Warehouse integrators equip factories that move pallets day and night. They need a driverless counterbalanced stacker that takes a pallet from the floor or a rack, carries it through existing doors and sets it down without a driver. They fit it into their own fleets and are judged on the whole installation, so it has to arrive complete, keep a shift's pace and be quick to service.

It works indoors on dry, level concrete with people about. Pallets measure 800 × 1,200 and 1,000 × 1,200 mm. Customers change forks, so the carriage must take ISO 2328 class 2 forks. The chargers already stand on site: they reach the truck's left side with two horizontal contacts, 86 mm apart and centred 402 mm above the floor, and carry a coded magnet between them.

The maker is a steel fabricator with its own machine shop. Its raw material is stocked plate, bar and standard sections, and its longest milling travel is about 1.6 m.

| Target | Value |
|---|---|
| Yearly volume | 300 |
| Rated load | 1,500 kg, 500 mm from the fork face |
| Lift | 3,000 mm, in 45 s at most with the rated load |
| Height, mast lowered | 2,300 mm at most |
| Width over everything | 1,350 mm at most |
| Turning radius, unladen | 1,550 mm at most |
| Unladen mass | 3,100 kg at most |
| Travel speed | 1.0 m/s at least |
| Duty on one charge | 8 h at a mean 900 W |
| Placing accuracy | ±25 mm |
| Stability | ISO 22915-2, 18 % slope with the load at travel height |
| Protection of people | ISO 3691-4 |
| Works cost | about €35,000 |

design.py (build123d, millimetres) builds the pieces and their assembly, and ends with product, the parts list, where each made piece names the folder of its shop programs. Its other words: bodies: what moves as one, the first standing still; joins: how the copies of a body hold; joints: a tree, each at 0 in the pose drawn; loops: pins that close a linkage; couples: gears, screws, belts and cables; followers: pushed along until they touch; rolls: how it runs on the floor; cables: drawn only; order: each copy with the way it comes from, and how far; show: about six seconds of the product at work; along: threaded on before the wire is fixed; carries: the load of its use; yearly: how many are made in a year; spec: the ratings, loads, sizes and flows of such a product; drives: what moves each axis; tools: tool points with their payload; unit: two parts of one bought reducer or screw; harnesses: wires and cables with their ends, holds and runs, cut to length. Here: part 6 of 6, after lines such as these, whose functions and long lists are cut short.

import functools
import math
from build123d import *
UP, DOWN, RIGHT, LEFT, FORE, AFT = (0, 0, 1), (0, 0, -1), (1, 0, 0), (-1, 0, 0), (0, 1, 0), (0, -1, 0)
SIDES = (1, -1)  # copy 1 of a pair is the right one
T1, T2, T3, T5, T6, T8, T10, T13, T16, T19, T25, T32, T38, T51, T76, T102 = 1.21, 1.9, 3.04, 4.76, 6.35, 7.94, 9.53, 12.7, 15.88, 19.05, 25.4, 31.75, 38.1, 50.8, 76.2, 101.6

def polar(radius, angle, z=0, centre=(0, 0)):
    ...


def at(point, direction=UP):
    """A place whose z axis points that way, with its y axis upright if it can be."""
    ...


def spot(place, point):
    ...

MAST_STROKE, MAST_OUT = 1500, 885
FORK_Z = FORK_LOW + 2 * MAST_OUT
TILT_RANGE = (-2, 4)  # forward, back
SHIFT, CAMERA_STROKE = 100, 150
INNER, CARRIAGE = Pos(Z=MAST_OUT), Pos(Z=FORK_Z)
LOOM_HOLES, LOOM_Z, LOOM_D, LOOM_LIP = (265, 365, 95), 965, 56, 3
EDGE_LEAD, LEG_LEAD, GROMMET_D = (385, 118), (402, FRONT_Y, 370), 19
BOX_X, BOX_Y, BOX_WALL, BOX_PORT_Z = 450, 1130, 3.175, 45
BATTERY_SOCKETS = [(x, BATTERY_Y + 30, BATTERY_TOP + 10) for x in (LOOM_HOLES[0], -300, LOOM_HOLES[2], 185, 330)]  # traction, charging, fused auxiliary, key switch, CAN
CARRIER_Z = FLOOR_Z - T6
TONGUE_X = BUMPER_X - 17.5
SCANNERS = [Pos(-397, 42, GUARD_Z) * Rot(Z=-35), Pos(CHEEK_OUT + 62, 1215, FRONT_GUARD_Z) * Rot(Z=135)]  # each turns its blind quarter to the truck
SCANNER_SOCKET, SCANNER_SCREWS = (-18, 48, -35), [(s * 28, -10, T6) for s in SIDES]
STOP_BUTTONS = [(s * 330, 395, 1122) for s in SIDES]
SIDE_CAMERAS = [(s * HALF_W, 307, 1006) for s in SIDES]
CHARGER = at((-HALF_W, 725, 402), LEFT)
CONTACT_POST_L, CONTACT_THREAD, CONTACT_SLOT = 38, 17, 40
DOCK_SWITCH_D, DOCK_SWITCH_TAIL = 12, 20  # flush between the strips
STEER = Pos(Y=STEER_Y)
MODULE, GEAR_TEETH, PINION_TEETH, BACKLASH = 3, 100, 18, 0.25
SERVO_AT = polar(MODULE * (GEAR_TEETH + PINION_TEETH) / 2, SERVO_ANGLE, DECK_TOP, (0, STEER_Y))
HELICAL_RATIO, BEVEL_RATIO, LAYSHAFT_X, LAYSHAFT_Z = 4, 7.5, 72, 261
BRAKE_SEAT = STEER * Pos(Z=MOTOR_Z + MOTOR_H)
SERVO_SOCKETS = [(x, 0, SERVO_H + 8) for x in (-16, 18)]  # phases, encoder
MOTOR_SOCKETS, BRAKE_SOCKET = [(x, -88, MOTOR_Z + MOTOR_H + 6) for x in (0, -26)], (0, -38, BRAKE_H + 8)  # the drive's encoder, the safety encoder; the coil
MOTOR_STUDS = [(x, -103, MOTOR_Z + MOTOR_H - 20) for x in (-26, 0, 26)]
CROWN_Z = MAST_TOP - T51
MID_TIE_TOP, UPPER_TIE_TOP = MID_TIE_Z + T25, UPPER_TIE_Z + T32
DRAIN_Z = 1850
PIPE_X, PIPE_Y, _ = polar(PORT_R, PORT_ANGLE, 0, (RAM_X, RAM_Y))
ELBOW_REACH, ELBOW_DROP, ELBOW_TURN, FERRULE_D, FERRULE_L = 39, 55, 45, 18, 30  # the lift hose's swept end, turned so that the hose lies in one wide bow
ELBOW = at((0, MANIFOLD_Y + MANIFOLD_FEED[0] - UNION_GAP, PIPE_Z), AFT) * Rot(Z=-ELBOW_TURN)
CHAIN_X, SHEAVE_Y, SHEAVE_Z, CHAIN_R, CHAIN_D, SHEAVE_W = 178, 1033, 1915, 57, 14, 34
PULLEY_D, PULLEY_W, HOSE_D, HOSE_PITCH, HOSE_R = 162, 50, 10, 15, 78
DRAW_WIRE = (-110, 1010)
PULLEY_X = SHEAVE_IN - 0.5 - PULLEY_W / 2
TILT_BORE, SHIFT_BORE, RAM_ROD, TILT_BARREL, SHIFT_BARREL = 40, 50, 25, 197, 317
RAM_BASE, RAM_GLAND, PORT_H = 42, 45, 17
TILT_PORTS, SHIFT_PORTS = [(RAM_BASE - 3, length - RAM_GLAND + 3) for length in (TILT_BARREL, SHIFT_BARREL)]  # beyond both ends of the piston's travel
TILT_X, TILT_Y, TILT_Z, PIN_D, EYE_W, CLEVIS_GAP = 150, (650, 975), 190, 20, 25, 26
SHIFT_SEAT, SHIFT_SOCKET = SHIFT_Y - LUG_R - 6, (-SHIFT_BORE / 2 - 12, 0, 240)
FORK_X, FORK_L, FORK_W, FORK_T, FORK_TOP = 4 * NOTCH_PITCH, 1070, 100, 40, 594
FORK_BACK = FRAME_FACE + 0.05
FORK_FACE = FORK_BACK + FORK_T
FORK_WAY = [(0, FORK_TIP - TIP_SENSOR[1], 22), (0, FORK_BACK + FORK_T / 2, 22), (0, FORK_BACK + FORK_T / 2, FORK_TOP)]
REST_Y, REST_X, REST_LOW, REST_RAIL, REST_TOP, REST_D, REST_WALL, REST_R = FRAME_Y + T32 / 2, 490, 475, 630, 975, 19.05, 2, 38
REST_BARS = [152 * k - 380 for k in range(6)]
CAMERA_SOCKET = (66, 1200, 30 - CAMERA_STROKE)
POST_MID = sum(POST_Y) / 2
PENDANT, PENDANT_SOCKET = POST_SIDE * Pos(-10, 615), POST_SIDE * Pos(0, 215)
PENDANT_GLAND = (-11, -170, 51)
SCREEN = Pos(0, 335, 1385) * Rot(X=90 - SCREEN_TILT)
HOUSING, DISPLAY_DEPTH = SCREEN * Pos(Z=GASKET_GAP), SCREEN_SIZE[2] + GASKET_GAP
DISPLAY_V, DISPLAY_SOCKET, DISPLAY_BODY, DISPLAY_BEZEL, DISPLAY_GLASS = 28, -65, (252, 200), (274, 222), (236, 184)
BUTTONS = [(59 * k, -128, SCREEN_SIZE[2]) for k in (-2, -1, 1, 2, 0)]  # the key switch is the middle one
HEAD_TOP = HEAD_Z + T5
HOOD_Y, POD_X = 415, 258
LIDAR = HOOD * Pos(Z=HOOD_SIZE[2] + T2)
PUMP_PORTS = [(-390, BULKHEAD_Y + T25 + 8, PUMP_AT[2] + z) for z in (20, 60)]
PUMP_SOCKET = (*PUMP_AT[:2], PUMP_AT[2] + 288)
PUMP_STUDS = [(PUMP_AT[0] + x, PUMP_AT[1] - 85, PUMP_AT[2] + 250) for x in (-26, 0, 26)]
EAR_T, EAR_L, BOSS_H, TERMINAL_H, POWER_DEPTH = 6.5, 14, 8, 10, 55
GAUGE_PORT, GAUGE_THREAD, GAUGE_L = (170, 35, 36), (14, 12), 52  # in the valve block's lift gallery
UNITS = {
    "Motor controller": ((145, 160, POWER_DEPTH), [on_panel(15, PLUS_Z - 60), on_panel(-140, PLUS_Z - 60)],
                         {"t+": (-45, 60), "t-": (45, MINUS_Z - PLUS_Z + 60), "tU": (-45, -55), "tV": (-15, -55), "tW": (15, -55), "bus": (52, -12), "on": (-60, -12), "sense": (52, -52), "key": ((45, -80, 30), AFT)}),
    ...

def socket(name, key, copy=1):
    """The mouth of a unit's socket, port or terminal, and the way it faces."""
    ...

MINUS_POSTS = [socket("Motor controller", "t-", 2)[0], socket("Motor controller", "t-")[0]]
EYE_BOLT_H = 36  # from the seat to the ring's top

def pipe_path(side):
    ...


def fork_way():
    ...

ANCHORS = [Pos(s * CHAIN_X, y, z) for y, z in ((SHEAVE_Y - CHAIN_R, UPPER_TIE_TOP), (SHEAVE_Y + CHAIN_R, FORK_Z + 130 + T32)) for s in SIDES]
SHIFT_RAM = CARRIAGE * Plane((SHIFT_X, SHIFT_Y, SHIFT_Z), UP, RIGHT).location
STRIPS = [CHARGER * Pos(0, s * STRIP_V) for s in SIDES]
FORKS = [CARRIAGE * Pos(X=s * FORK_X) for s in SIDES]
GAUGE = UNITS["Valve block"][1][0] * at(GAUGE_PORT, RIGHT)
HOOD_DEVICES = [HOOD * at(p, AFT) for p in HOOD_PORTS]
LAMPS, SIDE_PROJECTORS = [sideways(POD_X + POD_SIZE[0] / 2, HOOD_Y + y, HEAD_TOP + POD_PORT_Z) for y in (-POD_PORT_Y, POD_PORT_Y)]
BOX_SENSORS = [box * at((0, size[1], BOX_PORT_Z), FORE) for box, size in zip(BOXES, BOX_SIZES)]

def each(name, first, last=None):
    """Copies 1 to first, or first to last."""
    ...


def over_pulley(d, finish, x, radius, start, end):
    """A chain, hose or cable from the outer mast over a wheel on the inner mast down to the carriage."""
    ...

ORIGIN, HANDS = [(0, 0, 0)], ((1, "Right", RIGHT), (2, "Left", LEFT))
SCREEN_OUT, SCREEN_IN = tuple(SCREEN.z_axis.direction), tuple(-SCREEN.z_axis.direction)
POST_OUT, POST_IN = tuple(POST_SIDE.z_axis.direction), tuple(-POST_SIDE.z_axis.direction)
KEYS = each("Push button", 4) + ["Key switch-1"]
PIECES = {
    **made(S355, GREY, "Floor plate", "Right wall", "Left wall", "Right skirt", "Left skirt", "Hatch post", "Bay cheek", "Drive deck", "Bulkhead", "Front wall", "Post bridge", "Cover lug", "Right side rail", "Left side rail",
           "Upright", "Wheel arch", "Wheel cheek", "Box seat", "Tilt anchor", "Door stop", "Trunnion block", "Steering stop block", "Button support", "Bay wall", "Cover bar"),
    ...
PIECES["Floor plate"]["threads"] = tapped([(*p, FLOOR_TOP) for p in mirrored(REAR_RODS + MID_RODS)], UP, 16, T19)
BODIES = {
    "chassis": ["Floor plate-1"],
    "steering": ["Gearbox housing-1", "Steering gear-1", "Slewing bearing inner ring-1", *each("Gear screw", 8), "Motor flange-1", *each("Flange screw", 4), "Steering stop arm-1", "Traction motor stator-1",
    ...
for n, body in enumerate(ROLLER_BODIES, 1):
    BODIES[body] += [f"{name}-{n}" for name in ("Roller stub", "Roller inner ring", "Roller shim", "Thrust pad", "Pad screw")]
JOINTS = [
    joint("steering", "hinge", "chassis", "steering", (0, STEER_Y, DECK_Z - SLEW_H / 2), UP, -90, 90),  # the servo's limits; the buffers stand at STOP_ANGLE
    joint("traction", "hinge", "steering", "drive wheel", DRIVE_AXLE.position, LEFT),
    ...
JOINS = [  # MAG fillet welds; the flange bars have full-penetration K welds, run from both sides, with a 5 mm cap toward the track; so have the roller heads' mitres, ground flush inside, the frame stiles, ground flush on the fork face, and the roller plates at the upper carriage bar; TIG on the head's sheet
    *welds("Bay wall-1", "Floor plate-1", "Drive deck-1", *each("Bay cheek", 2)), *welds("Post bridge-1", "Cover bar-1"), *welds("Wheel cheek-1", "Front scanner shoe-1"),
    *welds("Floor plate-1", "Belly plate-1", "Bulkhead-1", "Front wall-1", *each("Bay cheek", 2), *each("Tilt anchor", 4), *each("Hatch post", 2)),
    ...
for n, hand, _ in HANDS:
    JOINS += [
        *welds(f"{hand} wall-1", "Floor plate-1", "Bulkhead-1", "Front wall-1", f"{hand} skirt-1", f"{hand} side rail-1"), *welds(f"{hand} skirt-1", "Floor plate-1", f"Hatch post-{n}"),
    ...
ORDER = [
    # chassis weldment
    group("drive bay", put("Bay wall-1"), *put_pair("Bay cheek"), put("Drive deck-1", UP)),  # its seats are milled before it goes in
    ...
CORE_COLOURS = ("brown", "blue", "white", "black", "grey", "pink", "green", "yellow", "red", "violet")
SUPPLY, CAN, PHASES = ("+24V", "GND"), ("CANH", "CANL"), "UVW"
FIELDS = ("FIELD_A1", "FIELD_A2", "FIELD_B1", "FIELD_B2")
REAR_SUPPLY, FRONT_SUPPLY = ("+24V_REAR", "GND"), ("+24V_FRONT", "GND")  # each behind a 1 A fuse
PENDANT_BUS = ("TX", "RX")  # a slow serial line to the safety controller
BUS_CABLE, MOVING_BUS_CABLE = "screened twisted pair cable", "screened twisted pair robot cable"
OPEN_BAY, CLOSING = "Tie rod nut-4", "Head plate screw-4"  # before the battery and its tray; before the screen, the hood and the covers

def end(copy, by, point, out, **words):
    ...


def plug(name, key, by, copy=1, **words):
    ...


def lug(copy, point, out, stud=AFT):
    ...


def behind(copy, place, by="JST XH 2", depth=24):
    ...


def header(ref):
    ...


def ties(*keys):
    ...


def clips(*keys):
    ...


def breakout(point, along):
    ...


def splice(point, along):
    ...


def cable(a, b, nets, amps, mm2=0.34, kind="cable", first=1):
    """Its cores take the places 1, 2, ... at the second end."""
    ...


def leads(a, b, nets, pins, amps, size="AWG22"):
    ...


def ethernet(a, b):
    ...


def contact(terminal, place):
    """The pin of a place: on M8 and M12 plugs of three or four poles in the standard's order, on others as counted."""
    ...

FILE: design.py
def harness(name, ends, holds, runs, wires=(), cables=(), after=CLOSING, conduit=None, dressed=()):
    """Runs are given without their free lengths, which stand in CUT. The run through the hold named under conduit lies in one; those from the ends under dressed are bent by hand, clear of the bus bars."""
    lengths = iter(CUT.get(name, ()))
    vias = [[step for stop in run[:-1] for step in ([stop, next(lengths, 0)] if isinstance(stop, str) else [list(stop)])] + [run[-1]] for run in runs]
    covered = [{"via": via, "cover": "conduit 7" if conduit in via else "braid"} for via in vias] if any("AWG" in wire[3] for wire in wires) else vias
    covered = [{"via": via, "dressed": True} if via[0] in dressed else run for via, run in zip(vias, covered)]
    wires = [[net, *[f"{key}.{contact(ends[key], place)}" for key, place in (a.split("."), b.split("."))], *rest] for net, a, b, *rest in wires]
    cables = [c | {"cores": [[net, contact(ends[c["from"]], a), contact(ends[c["to"]], b), *rest] for net, a, b, *rest in c["cores"]]} if "cores" in c else c for c in cables]
    return {"name": name, "after": after, "ends": ends, "holds": holds, "runs": covered, "wires": wires, "cables": cables}


def link(name, a, b, made_of, *points, **words):
    return harness(name, {"a": a, "b": b}, {}, [["a", *points, "b"]], cables=[made_of], **words)


def hose(name, a, b, *points, d=HOSE_D, **words):
    """The thin hoses are DN5 to SAE 100R7, for 210 bar and bends of 25 mm radius; the wire-braided ones DN6 to EN 857 1SC, for 225 bar and 75 mm."""
    return link(name, a, b, {"kind": f"black {'wire-braided' if d > HOSE_D else 'thermoplastic'} hydraulic hose", "d": d, "from": "a", "to": "b"}, *points, **words)


def bus_link(name, a, b, amps, *points):
    """A length of the CAN line with its 24 V pair."""
    return link(name, a, b, cable("a", "b", (*SUPPLY, *CAN), amps, 0.25, BUS_CABLE), *points)


def port(name, key):
    return plug(name, key, "fitting")


def battery_plug(n, **words):
    return end("Battery-1", "SB175", BATTERY_SOCKETS[n], UP, row=RIGHT, keyed="housings of two colours", **words)


def on_carriage(*points):
    return [spot(CARRIAGE, p) for p in points]


def through_fork(n):
    """Points of a fork's cable way, from the heel's start to the top."""
    _, heel, shank = fork_way().order_edges()
    return [spot(FORKS[n - 1], p) for p in (heel @ 0, heel @ 0.5, heel @ 1, shank @ 1)]

CUT = {
    "Battery": [160, 190, 315, 134], "Charging": [230, 340, 560], "Charging strip": [185], "Traction motor": [295, 295, 295, 325, 525, 330, 145, 140, 145, 80, 88, 77], "Steering switch": [305],
    "Pump motor": [260, 260, 270, 30, 160, 190, 220], "Pump encoder": [550], "Steering servo": [410], "Steering encoder": [365], "Auxiliary 48 V": [525, 125, 190, 275, 165, 150], "Supply 24 V": [55, 250, 135, 54, 250, 155],
    "Computer bus": [365], "Safety bus": [170], "Computer network": [325], "Drive bus": [220, 305, 90, 200, 220, 210, 240, 215],
    "Top": [290, 145, 180, 220, 145, 450, 380, 410],
    "Post": [355, 530, 365, 365, 370, 370, 345, 150, 380, 165, 715, 140, 85, 85, 140, 53, 300, 305, 345, 310, 220, 155, 155, 220, 155, 155], "Pendant": [665],
    "Rear safety": [605, 815, 665, 155, 130, 560, 120, 105], "Front": [375, 110, 575, 475, 180, 225, 130, 195, 275, 535, 870, 320, 265, 111, 335, 285, 435, 395, 745, 925, 270],
    "Height bus": [180], "Mast bus": [325], "Fork bus": [200, 560, 100], "Fork tip 1": [2050], "Fork tip 2": [2050], "Load switch": [195], "Camera axis": [100], "Shift encoder": [335], "Pallet camera": [365],
    "Return hose": [460], "Pressure hose": [460], "Lift hose": [324], "Leak oil hose 1": [360, 590, 520], "Leak oil hose 2": [360, 590, 435],
    "Mast hose A": [385], "Mast hose B": [385], "Tilt push hose 1": [455], "Tilt pull hose 1": [440], "Tilt push hose 2": [455], "Tilt pull hose 2": [440], "Shift hose A": [405], "Shift hose B": [170],
}

HARNESSES = [
    harness("Battery", {"battery": battery_plug(0), "plus": lug("Main fuse-1", socket("Main fuse", "t2")[0], UP), "minus": lug("Negative bus bar-1", Vector(MINUS_POSTS[1]) + Vector(AFT) * T3, RIGHT)}, clips("pair", "return"),
            [["battery", (265, 620, 975), "pair"], ["pair", (268, 430, 955), "plus"], ["pair", (258, 440, 972), (255, 375, 930), (245, 378, 860), "return", "minus"]],
            [["B+", "battery.1", "plus.1", "35 mm2 flex red", 90], ["B-", "battery.2", "minus.1", "35 mm2 flex black", 90]]),
    harness("Charging", {"battery": battery_plug(1, after=CLOSING), "plus": lug("Contactor-2", socket("Contactor", "t2", 2)[0], UP), "minus": lug("Contact post-2", spot(STRIPS[1], (0, 0, -CONTACT_POST_L)), FORE, RIGHT)}, ties("charge"),
            [["battery", (-310, 700, 965), (-325, 770, 920), "charge"], ["charge", (-290, 745, 720), "plus"], ["charge", (-345, 800, 700), (-370, 780, 420), "minus"]],
            [["B+", "battery.1", "plus.1", "25 mm2 flex red", 60], ["B-", "battery.2", "minus.1", "25 mm2 flex black", 60]], after=OPEN_BAY),
    harness("Charging strip", {"a": lug("Contactor-2", socket("Contactor", "t1", 2)[0], DOWN), "b": lug("Contact post-1", spot(STRIPS[0], (0, 0, -CONTACT_POST_L)), FORE, RIGHT)}, {},
            [["a", (-320, 748, 470), (-370, 765, 447), "b"]], [["C+", "a.1", "b.1", "25 mm2 flex red", 60]], after=OPEN_BAY),
    harness("Traction motor", {**{p: lug("Motor controller-1", socket("Motor controller", "t" + p)[0], UP) for p in PHASES}, **{"m" + p: lug("Traction motor stator-1", spot(STEER, stud), UP) for p, stud in zip(PHASES, MOTOR_STUDS)},
                               "sense": plug("Motor controller", "sense", "Micro-Fit 2x4"), "motion": plug("Safety controller", "motion", "Micro-Fit 2x4"),
                               **{key: end("Traction motor stator-1", "M12 8", spot(STEER, p), UP, keyed="labelled") for key, p in zip(("encoder", "speed"), MOTOR_SOCKETS)},
                               "brake": end("Brake-1", "M8 3", spot(BRAKE_SEAT, BRAKE_SOCKET), UP, exit=AFT)}, clips("loop", "motor"),
            [*[[p, (x, 372, 830), (x / 2, 368, 985), "loop"] for p, (x, _, _) in zip(PHASES, MOTOR_STUDS)], ["sense", (55, 355, 810), (15, 364, 970), "loop"], ["motion", (215, 340, 720), (120, 335, 900), (20, 360, 975), "loop"],
             ["loop", (0, 225, 995), (0, 172, 890), "motor"], *[["motor", key] for key in ("mU", "mV", "mW", "encoder", "speed", "brake")]],
            [[p, f"{p}.1", f"m{p}.1", "16 mm2 flex orange", 48] for p in PHASES],
            [cable("sense", "encoder", ("+5V", "0V", "A", "B", "TEMP", "TEMP0"), 0.1, 0.25, "screened robot cable"),
             cable("motion", "speed", (*REAR_SUPPLY, "SIN+", "SIN-", "COS+", "COS-"), 0.1, 0.25, "screened robot cable"), cable("motion", "brake", ("BRAKE+", "BRAKE-"), 0.9, 0.34, "robot cable", first=7)], dressed=[*PHASES]),
    link("Steering switch", plug("Safety controller", "steer", "Micro-Fit 2x2"), plug("Steering switch", "out", "M8 4"), cable("a", "b", (*REAR_SUPPLY, "AHEAD1", "AHEAD2"), 0.05, 0.25), (270, 335, 590), (170, 360, 530)),
    harness("Pump motor", {**{p: lug("Motor controller-2", socket("Motor controller", "t" + p, 2)[0], UP) for p in PHASES}, **{"m" + p: lug("Hydraulic power pack-1", stud, UP) for p, stud in zip(PHASES, PUMP_STUDS[::-1])}},
            {"y": breakout(Vector(clips("pump")["pump"]["at"]) + Vector(RIGHT) * 30, LEFT), **clips("pump")},
            [*[[p, (30 * k - 182, 370, 830), (15 * k - 145, 370, 955), "y"] for k, p in enumerate(PHASES)], ["y", "pump"], *[["pump", (-270 - 18 * k, 350, 1000 + 8 * k), "m" + p] for k, p in enumerate(PHASES)]],
            [[p, f"{p}.1", f"m{p}.1", "25 mm2 flex orange", 66] for p in PHASES], dressed=[*PHASES]),
    link("Pump encoder", plug("Motor controller", "sense", "Micro-Fit 2x4", 2), end("Hydraulic power pack-1", "M8 4", PUMP_SOCKET, UP), cable("a", "b", ("+5V", "0V", "A", "B"), 0.1, 0.25, "screened cable"),
         (-75, 355, 810), (-130, 370, 980), (-270, 400, 1055)),
    link("Steering servo", plug("Steering drive", "motor", "M17 4"), end("Steering servo-1", "M17 4", Vector(SERVO_AT) + SERVO_SOCKETS[0], UP), cable("a", "b", PHASES, 8, 1.5, "screened cable"),
         (-188, 300, 680), (-185, 250, 780), (-160, 165, 790)),
    link("Steering encoder", plug("Steering drive", "encoder", "M8 4"), end("Steering servo-1", "M8 4", Vector(SERVO_AT) + SERVO_SOCKETS[1], UP), cable("a", "b", ("+5V", "0V", "D+", "D-"), 0.1, 0.25, BUS_CABLE),
         (-155, 330, 660), (-162, 250, 735), (-135, 165, 745)),
    harness("Auxiliary 48 V", {"battery": end("Battery-1", "M12 power 4", BATTERY_SOCKETS[2], UP), "converter": plug("Converter", "in", "Mini-Fit 2x1"), "steering": plug("Steering drive", "supply", "Mini-Fit 2x1"),
                               "y": splice((105, 395, 735), DOWN), **{f"key{n}": plug("Motor controller", "key", "Mini-Fit 2x1", n) for n in (1, 2)}}, ties("aux"),
            [["battery", (95, 620, 960), (95, 490, LOOM_Z), (100, 385, 930), "y"], ["y", (125, 375, 670), "converter"], ["y", (80, 430, 660), "aux", (-110, 400, 690), (-165, 365, 700), "steering"],
             ["y", (92, 405, 675), (65, 435, 675), "key1"], ["aux", (-70, 448, 662), "key2"]],
            [w for a, b, amps in (("battery", "y", 7), ("y", "converter", 6), ("y", "key1", 0.5), ("y", "key2", 0.5)) for w in leads(a, b, ("+48V", "B-"), (1, 2), amps, "AWG16")] + leads("battery", "steering", ("+48V", "B-"), (3, 4), 8.5, "AWG16")),
    harness("Supply 24 V", {"out": plug("Converter", "out", "Micro-Fit 2x4"), "board": header("J1"), "computer": plug("Computer", "supply", "Micro-Fit 2x1"), "switch": plug("Network switch", "supply", "Micro-Fit 2x1"),
                            "fuses": plug("Sensor fuses", "supply", "Micro-Fit 2x2"), "safety": plug("Safety controller", "supply", "Micro-Fit 2x2")}, {"y": breakout((200, 370, 590), RIGHT)},
            [["out", "y"], ["y", (228, 365, 650), (170, 395, 730), "board"], ["y", (240, 355, 550), "computer"], ["y", "safety"], ["y", (240, 345, 640), (275, 370, 750), "switch"], ["fuses", (110, 380, 572), "y"]],
            [w for pin, to in ((1, "board"), (2, "computer"), (4, "switch")) for w in leads("out", to, ("+24V>VIN" if to == "board" else "+24V", "GND"), (pin, pin + 4), 2.5, "AWG20")] +
            [["+24V", "out.3", "fuses.1", "AWG20 brown", 3.5], ["+24V", "fuses.2", "safety.1", "AWG20 brown", 2.5], ["GND", "out.7", "safety.2", "AWG20 blue", 3.5],
             [REAR_SUPPLY[0], "fuses.3", "safety.3", "AWG20 white", 0.55], [FRONT_SUPPLY[0], "fuses.4", "safety.4", "AWG20 black", 0.45]]),
    link("Computer bus", header("J2"), plug("Computer", "bus", "Micro-Fit 2x2"), cable("a", "b", CAN, 0.1, 0.25, BUS_CABLE), (250, 365, 715), (310, 335, 570)),
    link("Safety bus", plug("Computer", "on", "Micro-Fit 2x2"), plug("Safety controller", "bus", "Micro-Fit 2x2"), cable("a", "b", CAN, 0.1, 0.25, BUS_CABLE), (273, 350, 560)),
    link("Computer network", plug("Network switch", "7", "RJ45"), plug("Computer", "net", "RJ45"), ethernet("a", "b"), (392, 360, 720), (385, 345, 550)),
    harness("Drive bus", {"safety": plug("Safety controller", "drives", "Micro-Fit 2x8"), "coil": plug("Contactor", "coil", "Micro-Fit 2x2"), "traction": plug("Motor controller", "bus", "Micro-Fit 2x3"),
                          "pump": plug("Motor controller", "bus", "Micro-Fit 2x3", 2), "steering": plug("Steering drive", "bus", "Micro-Fit 2x3"), **{f"on{n}": plug("Motor controller", "on", "Micro-Fit 2x2", n) for n in (1, 2)}},
            {"y": breakout((125, 360, 775), LEFT), **ties("bus")},
            [["safety", (210, 355, 725), "y"], ["y", (85, 350, 850), (130, 385, 960), "coil"], ["y", "traction"], ["y", (85, 400, 720), "bus"], ["bus", (-65, 375, 750), "pump"], ["bus", (-115, 385, 670), "steering"],
             ["on1", (-30, 350, 812), (-66, 312, 820), (-102, 350, 812), "pump"], ["on2", (-200, 355, 780), (-160, 365, 705), "steering"]],
            leads("safety", "coil", ("MAIN+", "MAIN-", "MIRROR1", "MIRROR2"), range(10, 14), 0.3) +
            [[net, f"safety.{3 * k + n - 2}", f"{to}.{n}", f"AWG22 {CORE_COLOURS[n + 1]}", 0.1] for k, to in enumerate(("traction", "pump", "steering")) for n, net in enumerate(("STO1", "STO2", "GND"), 3)],
            [cable(a, b, CAN, 0.1, 0.25, BUS_CABLE, first) for a, b, first in (("safety", "traction", 14), ("on1", "pump", 1), ("on2", "steering", 1))]),
    harness("Top", {"safety": plug("Safety controller", "stops", "Micro-Fit 2x4"), **{f"net{n}": plug("Network switch", key, "RJ45") for n, key in ((1, "4"), (2, "6"))},
                    **{f"stop{n}": behind(f"Emergency stop button-{n}", Pos(*STOP_BUTTONS[n - 1]), "JST XH 4") for n in (1, 2)}, **{f"eye{n}": behind(f"Side camera-{n}", at(SIDE_CAMERAS[n - 1], way), "RJ45", T25 + 6) for n, _, way in HANDS}},
            {"y": breakout((340, 325, 900), UP), **ties("top")},
            [["safety", (300, 345, 720), "y"], ["net1", "y"], ["net2", (345, 345, 800), "y"], ["y", (330, 370, 1020), "stop1"], ["y", (350, 312, 985), "eye1"], ["y", (290, 320, 1020), (120, 326, 1064), "top"],
             ["top", (-190, 360, 1062), (-305, 380, 1055), "stop2"], ["top", (-170, 324, 1040), (-310, 305, 1010), "eye2"]],
            cables=[c for n in (1, 2) for c in (cable("safety", f"stop{n}", [f"STOP{n}{line}" for line in "ABCD"], 0.1, 0.25, first=4 * n - 3), ethernet(f"net{n}", f"eye{n}"))]),
    harness("Post", {"board": header("J5"), "safety": plug("Safety controller", "pendant", "Micro-Fit 2x3"), **{f"net{n}": plug("Network switch", str(n), "RJ45") for n in (1, 2, 3)},
                     "pendant": behind("Pendant plug-1", PENDANT_SOCKET, "lead"), "display": behind("Display-1", SCREEN * Pos(Y=DISPLAY_V + DISPLAY_SOCKET), "RJ45", BOSS_H),
                     **{f"key{n}": behind(KEYS[n - 1], HOUSING * Pos(*p)) for n, p in enumerate(BUTTONS, 1)}, "lidar": behind("Navigation lidar-1", LIDAR, "RJ45", BOSS_H),
                     "camera": behind("Rear camera-1", HOOD_DEVICES[0], "RJ45"), "blue3": behind("Line projector-3", HOOD_DEVICES[1]), "horn": behind("Sounder-1", HOOD_DEVICES[2]),
                     **{f"green{n}": behind(f"Signal lamp-{n}", LAMPS[n - 1]) for n in (1, 2)}, **{f"blue{n}": behind(f"Line projector-{n}", SIDE_PROJECTORS[n - 1]) for n in (1, 2)}, "low": splice((0, 425, 1170), UP),
                     "wake": end("Battery-1", "M8 3", BATTERY_SOCKETS[3], UP)},
            {"keys": breakout(spot(SCREEN, (0, -110, -12)), SCREEN_OUT), "high": breakout((0, POST_MID, 1860), UP), **ties("post", "pod1", "pod2")},
            [["board", (172, 400, 812), (168, 362, 850), (205, 400, 985), "post"], ["safety", (318, 345, 730), (295, 350, 930), (230, 425, 1010), "post"], *[[f"net{n}", (255 + 25 * n, 360, 850), (285, 380, 970), (225, 440, 1012), "post"] for n in (1, 2, 3)],
             ["wake", (200, 630, 965), (245, 535, 985), (254, 475, 981), (225, 450, 1005), "post"],
             ["post", (50, 430, 995), (0, POST_MID, 1045), "low"], ["low", (-10, 420, 1250), "pendant"], ["low", (25, 440, 1300), (20, 435, 1430), (-15, 400, 1425), (-5, 400, 1355), "display"], ["low", (5, 400, 1255), "keys"], ["low", (20, 435, 1350), "high"],
             *[["keys", spot(SCREEN, (0.6 * u, -118, 14)), f"key{n}"] for n, (u, _, _) in enumerate(BUTTONS, 1)],
             ["high", (0, 425, 1915), (-30, 490, 1930), (25, 495, 1945), (5, 425, 1955), "lidar"], ["high", (-15, 420, 1920), (-60, 470, 1945), (-75, 420, 1962), "camera"],  # with loops that let the hood lift clear for a hand
             ["high", (15, 420, 1925), (60, 475, 1965), (75, 410, 1990), "blue3"], ["high", (18, 415, 1915), (65, 455, 1925), (90, 400, 1926), "horn"],
             *[run for n, _, (s, _, _) in HANDS for run in (["high", (s * 25, 415, 1920), (s * 115, HOOD_Y, HEAD_TOP + 8), f"pod{n}"], [f"pod{n}", (s * 220, HOOD_Y - 2, HEAD_TOP + 9), f"green{n}"], [f"pod{n}", (s * 220, HOOD_Y + 2, HEAD_TOP + 9), f"blue{n}"])]],
            leads("board", "low", ("GND", "+24V", "GREEN", "BLUE", "HORN", *[f"KEY{n}" for n in range(1, 5)]), range(1, 10), 1, "AWG24") +
            [w for to, nets, pins, amps in [*[(f"key{n}", ("GND", f"KEY{n}"), (1, 5 + n), 0.01) for n in range(1, 5)], *[(f"green{n}", ("+24V", "GREEN"), (2, 3), 0.1) for n in (1, 2)],
                                            *[(f"blue{n}", ("+24V", "BLUE"), (2, 4), 0.25) for n in (1, 2, 3)], ("horn", ("+24V", "HORN"), (2, 5), 0.05)] for w in leads("low", to, nets, pins, amps, "AWG24")],
            [cable("wake", "key5", ("WAKE", "WAKE0"), 0.01, 0.25), ethernet("net1", "lidar"), ethernet("net2", "camera"), ethernet("net3", "display"), cable("safety", "pendant", (*REAR_SUPPLY, *PENDANT_BUS, "ENABLE1", "ENABLE2"), 0.1, 0.25)]),
    link("Pendant", end("Pendant-1", "lead", spot(PENDANT, PENDANT_GLAND), -PENDANT.y_axis.direction), end("Pendant plug-1", "lead", spot(PENDANT_SOCKET, (0, 0, 42)), POST_OUT),
         cable("a", "b", (*REAR_SUPPLY, *PENDANT_BUS, "ENABLE1", "ENABLE2"), 0.1, 0.5), (-150, 450, 1380), (-200, 520, 1190), (-255, 470, 1165), (-220, 415, 1260)),
    harness("Rear safety", {"scan": plug("Safety controller", "scanner", "Micro-Fit 2x4"), "edges": plug("Safety controller", "edges", "Micro-Fit 2x3"), "scanner": end("Safety scanner-1", "M8 8", spot(SCANNERS[0], SCANNER_SOCKET), SCANNERS[0].y_axis.direction, exit=UP),
                            "edge3": end("Rear safety edge-1", "M8 3", (TONGUE_X, EDGE_LEAD[1], CARRIER_Z - 6), LEFT, keyed="labelled"), **{f"edge{n}": end(f"Side safety edge-{n}", "M8 3", (s * TONGUE_X, 170, CARRIER_Z - 6), (-s, 0, 0), keyed="labelled") for n, _, (s, _, _) in HANDS}},
            {"floor": breakout((*EDGE_LEAD, 130), UP), "y": breakout((385, 315, 570), (-1, 2, 2)), **ties("deck")},
            [["scanner", (-348, 98, 330), (-325, 88, 412), (-260, 64, 418), (-150, 60, 412), "deck"], ["edge2", (-395, 150, 55), (-EDGE_LEAD[0], EDGE_LEAD[1], 95), (-368, 112, 330), (-330, 98, 418), (-260, 70, 424), (-150, 64, 412), "deck"],
             ["deck", (150, 64, 412), (260, 68, 422), (360, 108, 440), (405, 175, 460), (405, 235, 480), "y"], ["edge1", (395, 150, 55), (EDGE_LEAD[0], EDGE_LEAD[1] + 3, 90), "floor"], ["edge3", (400, 115, 60), (EDGE_LEAD[0], EDGE_LEAD[1] - 3, 90), "floor"],
             ["floor", (388, 135, 400), (404, 175, 500), (405, 245, 525), "y"], ["y", "scan"], ["y", "edges"]],
            cables=[cable("scan", "scanner", (*REAR_SUPPLY, "OSSD1", "OSSD2", *FIELDS), 0.3, 0.14), *[cable("edges", f"edge{n}", (f"EDGE{n}A", f"EDGE{n}B"), 0.01, first=2 * n - 1) for n in (1, 2, 3)]]),
    harness("Front", {"board": header("J4"), "safety": plug("Safety controller", "front", "Micro-Fit 2x12"), "net": plug("Network switch", "5", "RJ45"), "tee1": splice((362, 530, LOOM_Z), FORE), "tee2": splice((345, 780, 875), (-1, 0, -1)),
                      "valves": plug("Valve block", "supply", "M12 4"), "driver": plug("Valve block", "bus", "M8 4"), "coil": plug("Contactor", "coil", "Micro-Fit 2x2", 2), "dock": end("Dock switch-1", "lead", spot(CHARGER, (0, 0, -DOCK_SWITCH_TAIL)), RIGHT),
                      "video": plug("Mast junction", "video", "M8 4", exit=DOWN), "lean": plug("Inclinometer", "bus", "M8 4", exit=DOWN),
                      "battery": end("Battery-1", "M8 4", BATTERY_SOCKETS[4], UP), "gauge": end("Pressure sensor-1", "M8 4", spot(GAUGE, (0, 0, GAUGE_L)), RIGHT),
                      "scanner": end("Safety scanner-2", "M8 8", spot(SCANNERS[1], SCANNER_SOCKET), SCANNERS[1].y_axis.direction), **{f"near{n}": behind(f"Obstacle sensor-{n}", BOX_SENSORS[n - 1], "M8 3") for n in (1, 2)}},
            ties("side", "wall1", "wall2", "leg1", "leg2", "scan"),
            [["board", (255, 385, 815), (330, 400, 930), "tee1", "side"], ["safety", (385, 350, 720), (390, 380, 920), (372, 490, 960), "side"], ["net", (325, 355, 790), (360, 390, 930), (365, 490, 972), "side"],
             ["tee1", (340, 615, 965), "battery"], ["side", (390, 730, 940), "tee2", "wall1"], ["tee2", (300, 775, 760), "gauge"], ["tee2", (310, 765, 740), (260, 772, 695), "driver"], ["side", (392, 740, 930), (360, 770, 720), (290, 775, 660), "valves"],
             ["side", (405, 750, 920), (402, 775, 450), (402, 820, 370), "leg1"], ["leg1", (430, 1060, 295), (BOX_X, 1130, 280), "near1"], ["leg1", (440, 985, 285), (490, 995, 200), "scan", (505, 1100, 158), "scanner"],
             ["wall1", (170, 785, 870), (158, 820, 912), (157, 900, 950), "video"], ["wall1", "wall2"], ["wall2", (-190, 785, 870), (-220, 820, 912), (-225, 900, 950), "lean"], ["wall2", (-220, 800, 775), (-262, 798, 670), "coil"],
             ["wall2", (-250, 800, 795), (-350, 800, 640), (-365, 795, 450), (-378, 750, 404), "dock"],
             ["wall2", (-260, 800, 815), (-385, 795, 760), (-405, 790, 480), (-402, 820, 370), "leg2", (-430, 1060, 295), (-BOX_X, 1130, 280), "near2"]],
            leads("safety", "valves", ("VALVES+", "VALVES-"), (15, 16), 2, "AWG20") + leads("safety", "coil", ("CHARGE+", "CHARGE-", "MIRROR3", "MIRROR4"), range(17, 21), 0.25),
            [*[cable(a, b, (*SUPPLY, *CAN), amps, 0.25, MOVING_BUS_CABLE) for a, b, amps in (("board", "tee1", 1.05), ("tee1", "tee2", 1), ("tee2", "lean", 0.9), ("tee1", "battery", 0.05), ("tee2", "gauge", 0.05), ("tee2", "driver", 0.05))],
             ethernet("net", "video"), cable("safety", "scanner", (*FRONT_SUPPLY, "OSSD3", "OSSD4", *FIELDS), 0.3, 0.14),
             *[cable("safety", f"near{n}", (*FRONT_SUPPLY, f"NEAR{n}"), 0.05, 0.25, first=3 * n + 6) for n in (1, 2)], cable("safety", "dock", [f"DOCK{line}" for line in "ABCD"], 0.01, 0.25, first=21)], conduit="scan"),
    bus_link("Height bus", plug("Inclinometer", "on", "M8 4", exit=DOWN), plug("Height encoder", "bus", "M8 4", exit=DOWN), 0.85, (-164, 922, 975)),
    bus_link("Mast bus", plug("Height encoder", "on", "M8 4", exit=DOWN), plug("Mast junction", "line", "M8 4", exit=DOWN), 0.75, (-50, 925, 975), (80, 925, 975)),
    harness("Fork bus", {"a": plug("Carriage junction", "on", "M8 4", exit=UP), "b": plug("Fork junction", "bus", "M8 4")},
            {"bar": {"tie": "Backrest bar-4", "at": spot(CARRIAGE, polar(REST_D / 2 + 3, 255, REST_RAIL + 45, (REST_BARS[3], REST_Y))), "along": DOWN}, **ties("shift")},
            [["a", "shift", *on_carriage((62, 1158, 660), (66, 1250, 770), (70, 1342, 725)), "bar", "b"]], cables=[cable("a", "b", (*SUPPLY, *CAN), 0.12, 0.25, MOVING_BUS_CABLE)]),
    *[link(f"Fork tip {n}", end(f"Fork tip sensor-{n}", "lead", spot(FORKS[n - 1], FORK_WAY[0]), AFT), plug("Fork junction", f"fork{n}", "M8 3", exit=FORE, fitted_in_place=True),
           cable("a", "b", (*SUPPLY, f"TIP{n}"), 0.04, 0.25, "robot cable"), *through_fork(n), *on_carriage((s * 175, FORK_BACK + 20, 700), (s * 110, FORK_BACK + 20, 620), (s * 55, FORK_BACK + 18, 575))) for n, _, (s, _, _) in HANDS],
    link("Load switch", plug("Carriage junction", "load", "M8 3"), plug("Load switch", "out", "M8 3", exit=RIGHT), cable("a", "b", (*SUPPLY, "LOAD"), 0.04, 0.25), *on_carriage((115, 1165, 95), (65, 1190, 105))),
    link("Camera axis", plug("Carriage junction", "axis", "M8 4"), plug("Camera axis", "bus", "M8 4", exit=UP), cable("a", "b", (*SUPPLY, *CAN), 0.6, 0.25, "twisted pair cable")),
    link("Shift encoder", plug("Carriage junction", "shift", "M8 4"), end("Shift cylinder barrel-1", "M8 4", spot(SHIFT_RAM, SHIFT_SOCKET), DOWN, exit=AFT), cable("a", "b", (*SUPPLY, *CAN), 0.05, 0.25, "twisted pair cable"),
         *on_carriage((92, 1168, 105), (80, 1195, 150), (66, 1205, 260))),
    link("Pallet camera", plug("Carriage junction", "camera", "M8 4"), end("Pallet camera-1", "M8 4", spot(CARRIAGE, CAMERA_SOCKET), RIGHT), ethernet("a", "b"), *on_carriage((135, 1175, 50), (165, 1225, -60))),
    *[hose(f"{name} hose", end("Hydraulic power pack-1", "fitting", p, FORE), port("Valve block", key), (p[0], 700, p[2]), (-330, 775, p[2] - 15), d=13, after=OPEN_BAY) for name, key, p in zip(("Return", "Pressure"), "TP", PUMP_PORTS)],
    hose("Lift hose", port("Valve block", "lift"), end("Hose elbow-1", "fitting", spot(ELBOW, (0, -ELBOW_DROP, ELBOW_REACH)), -ELBOW.y_axis.direction), (-128, 783, 835), (-122, 831, 900), (-90, 879, 954), d=13),
    *[harness(f"Leak oil hose {n}", {"a": end(f"Lift cylinder barrel-{n}", "fitting", (s * PIPE_X, PIPE_Y - 7, DRAIN_Z), AFT), "b": port("Valve block", f"drain{n}")}, ties(f"rail{n}", f"tie{n}"),
              [["a", (s * 392, 1062, 1820), f"rail{n}", (s * 338, 1040, 1200), (s * 300, 1010, 1070), f"tie{n}", (s * 230, 885, 1000), (x + s * 40, 850, 930), (x + s * 10, 780, 890), "b"]], cables=[{"kind": "black PA hose", "d": 6, "from": "a", "to": "b"}])
      for n, _, (s, _, _) in HANDS for x in [socket("Valve block", f"drain{n}")[0][0]]],
    *[hose(f"Mast hose {key}", port("Valve block", key), port("Mast junction", key), (x, 772, 860), (x, 820, 915), (x, 880, 990)) for key, x in (("A", 75), ("B", 103))],
    *[hose(f"Tilt {key} hose {n}", port("Valve block", f"{key}{n}"), end(f"Tilt cylinder barrel-{n}", "fitting", (s * TILT_X, TILT_Y[0] + y, TILT_Z + TILT_BORE / 2 + PORT_H), UP), *points, after=OPEN_BAY)
      for n, _, (s, _, _) in HANDS for key, y, points in zip(("push", "pull"), TILT_PORTS, (((s * 85, 775, 380), (s * 118, 735, 300)), ()))],
    *[hose(f"Shift hose {key}", port("Carriage junction", key), end("Shift cylinder barrel-1", "fitting", spot(SHIFT_RAM, (0, SHIFT_BORE / 2 + PORT_H, z)), AFT), *on_carriage(*points))
      for key, z, points in zip("AB", SHIFT_PORTS, (((88, 1166, 355), (20, 1200, 385), (-100, 1185, 360)), ((120, 1166, 332),)))],
]


product = {
    "name": "Autonomous forklift AGV, counterbalanced stacker 1.5 t",
    "yearly": 300,
    "pieces": PIECES,
    "bodies": BODIES,
    "joins": JOINS,
    "joints": JOINTS,
    "loops": [{"between": [f"tilt rod {n}", "outer mast"], "at": [way[0] * TILT_X, TILT_Y[1], TILT_Z], "axis": RIGHT} for n, _, way in HANDS],
    "couples": [
        {"follows": "carriage lift", "drive": "lift", "ratio": 1, "cable": True},
        {"follows": "steering pinion", "drive": "steering", "ratio": -GEAR_TEETH / PINION_TEETH, "between": ["Steering pinion-1", "Steering gear-1"]},
        {"follows": "layshaft", "drive": "traction", "ratio": BEVEL_RATIO, "between": ["Gearbox layshaft-1", "Gearbox output-1"], "unit": True},
        {"follows": "traction rotor", "drive": "layshaft", "ratio": -HELICAL_RATIO, "between": ["Gearbox input-1", "Gearbox layshaft-1"], "unit": True},
    ],
    "followers": [{"joint": "camera float", "between": ["Camera slider-1", "Camera nut-1"], "toward": -1}],
    "drives": [
        {"joint": "traction", "by": ["Traction motor stator-1", "Traction motor rotor-1"], "rated": 195, "peak": 560, "speed": 550, "brake": True},
        {"joint": "steering", "by": ["Steering servo-1", "Steering servo shaft-1"], "rated": 310, "peak": 700, "speed": 60},
        {"joint": "tilt", "by": ["Tilt cylinder barrel-1", "Tilt cylinder rod-1"], "rated": 25000, "peak": 32000, "speed": 1.5},  # pushing at 140 and 180 bar; one cylinder is named for both
        {"joint": "lift", "by": ["Lift cylinder barrel-1", "Lift cylinder rod-1"], "rated": 44000, "peak": 44000, "speed": 42},  # at the relief pressure; the forks move twice as fast; one cylinder is named for both
        {"joint": "side shift", "by": ["Shift cylinder barrel-1", "Shift cylinder rod-1"], "rated": 20000, "peak": 26000, "speed": 40},  # pulling at 140 and 180 bar; under the rated load the strips ask 8 kN greased, 17 kN dry
        {"joint": "camera lift", "by": ["Camera axis-1", "Camera nut-1"], "rated": 200, "peak": 300, "speed": 60},
    ],
    "tools": [{"on": "Fork-1", "at": [FORK_X, FORK_FACE + 500, FORK_Z + FORK_T], "payload_kg": 750}, {"on": "Fork-2", "at": [-FORK_X, FORK_FACE + 500, FORK_Z + FORK_T], "payload_kg": 750}],
    "carries": [{"on": each("Fork", 2), "newtons": 14700}],
    "rolls": {"along": FORE, "wheels": [["traction", "Drive tyre-1"], ["right load wheel", "Load tyre-1"], ["left load wheel", "Load tyre-2"]], "driven_by": "traction"},
    # 48 V, battery, 90 A: 100 A fuse, main contactor, bus bars, traction controller (48 A; harness Traction motor, with encoder and thermistor) and pump controller (66 A; Pump motor, Pump encoder)
    # The key switch (Post) turns the battery's outputs on and off
    # 48 V auxiliary, two 10 A fuses in the battery: steering drive (8.5 A; Steering servo, Steering encoder); converter (6 A) and both controllers' key inputs (1 A), which keep their logic alive and precharge them
    # 48 V charging, 60 A: strips, charge contactor, battery. The safety controller closes it (Front) only while both channels of the dock switch see the charger's coded magnet and the brake is on;
    # undocking or a stop drops it, and travel stays locked until its mirror contact reports it open
    # 24 V, converter, 12 A in four 5 A branches: computer, safety controller, network switch and interface board (Supply 24 V)
    # 24 V for the safety controller's sensors, two 1 A fuses: rear scanner, safety encoder, steering switch and pendant (0.55 A); front scanner and obstacle sensors (0.45 A)
    # Safety controller: reads the stop buttons (Top), scanners, edges and obstacle sensors (Rear safety, Front), pendant (Post) and both contactors' mirror contacts
    # A stop drops the main contactor and the drives' torque (Drive bus, with GND as its return), the valves (Front) and the brake's coil (0.9 A; Traction motor)
    # It selects the scanners' fields by the safety encoder (Traction motor) and the steering switch, and holds travel with the forks leading to 0.3 m/s (ISO 3691-4)
    # The fork-tip sensors (Fork tip 1 and 2) stop that travel at every height, and the load switch ends it once a pallet is home; the obstacle sensors watch under the raised forks, and count from 300 mm of lift
    # CAN is one line of twisted pair at 250 kbit/s, with a 120 ohm plug at each end (ISO 11898-2): steering drive, pump and traction controllers (Drive bus), safety controller (Safety bus), computer (Computer bus),
    # interface board, inclinometer (Front), height encoder (Height bus), mast and carriage junctions (Mast bus), fork junction (Fork bus). Drops under 0.4 m: battery, valves, pressure sensor, camera axis, shift encoder
    # Interface board, 3 A fuse: 24 V for the line's sensors and the camera axis (1.05 A; Front); lamps, projectors, sounder and buttons (Post)
    # The pressure sensor (Front) stops a lift above the rated load, and stops lowering once the forks have landed
    # Power over Ethernet, network switch: lidar, display and rear camera (Post), side cameras (Top), pallet camera (Front)
    "cables": [
        {"d": 1.2, "finish": "stainless steel", "through": [["outer mast", [*DRAW_WIRE, MID_TIE_TOP + UNITS["Height encoder"][0][2]], UP], ["inner mast", [*DRAW_WIRE, CROWN_Z + MAST_OUT - EYE_BOLT_H], UP]]},  # the height encoder's wire
        *[over_pulley(CHAIN_D, "blackened steel", s * CHAIN_X, CHAIN_R, ANCHORS[0].position.Z + 84, ANCHORS[2].position.Z + 84) for s in SIDES],
        *[over_pulley(HOSE_D, "black rubber", PULLEY_X + k * HOSE_PITCH, HOSE_R, MID_TIE_TOP + 50, FORK_Z + 260) for k in (-1, 0, 1)],
    ],
    "harnesses": HARNESSES,
    "order": ORDER,
    "show": [
        {"move": {"camera lift": CAMERA_STROKE}, "seconds": 0.3},
        {"move": {"lift": -MAST_OUT}, "seconds": 1.2},
        {"move": {"traction": 360}, "seconds": 1},
        {"move": {"lift": 100 - MAST_OUT, "tilt": TILT_RANGE[1]}, "seconds": 0.6},
        {"move": {"traction": 0}, "seconds": 1},
        {"move": {"steering": 60}, "seconds": 0.4},
        {"move": {"steering": 0, "tilt": 0, "lift": MAST_STROKE - MAST_OUT}, "seconds": 1.5},
        {"move": {"side shift": SHIFT, "camera lift": 0}, "seconds": 0.5},
        {"move": {"side shift": 0, "lift": 0}, "seconds": 0.8},
    ],
    "spec": {"grams": 2500000, "volts": 48, "watts": 900, "run_hours": 8,
             "flows": [{"of": "hydraulic oil", "bar": 180, "in": spot(Pos(Y=2), pipe_path(s)[-1]), "out": spot(Pos(Z=2), pipe_path(s)[0]), "bore": 6} for s in SIDES]},
}
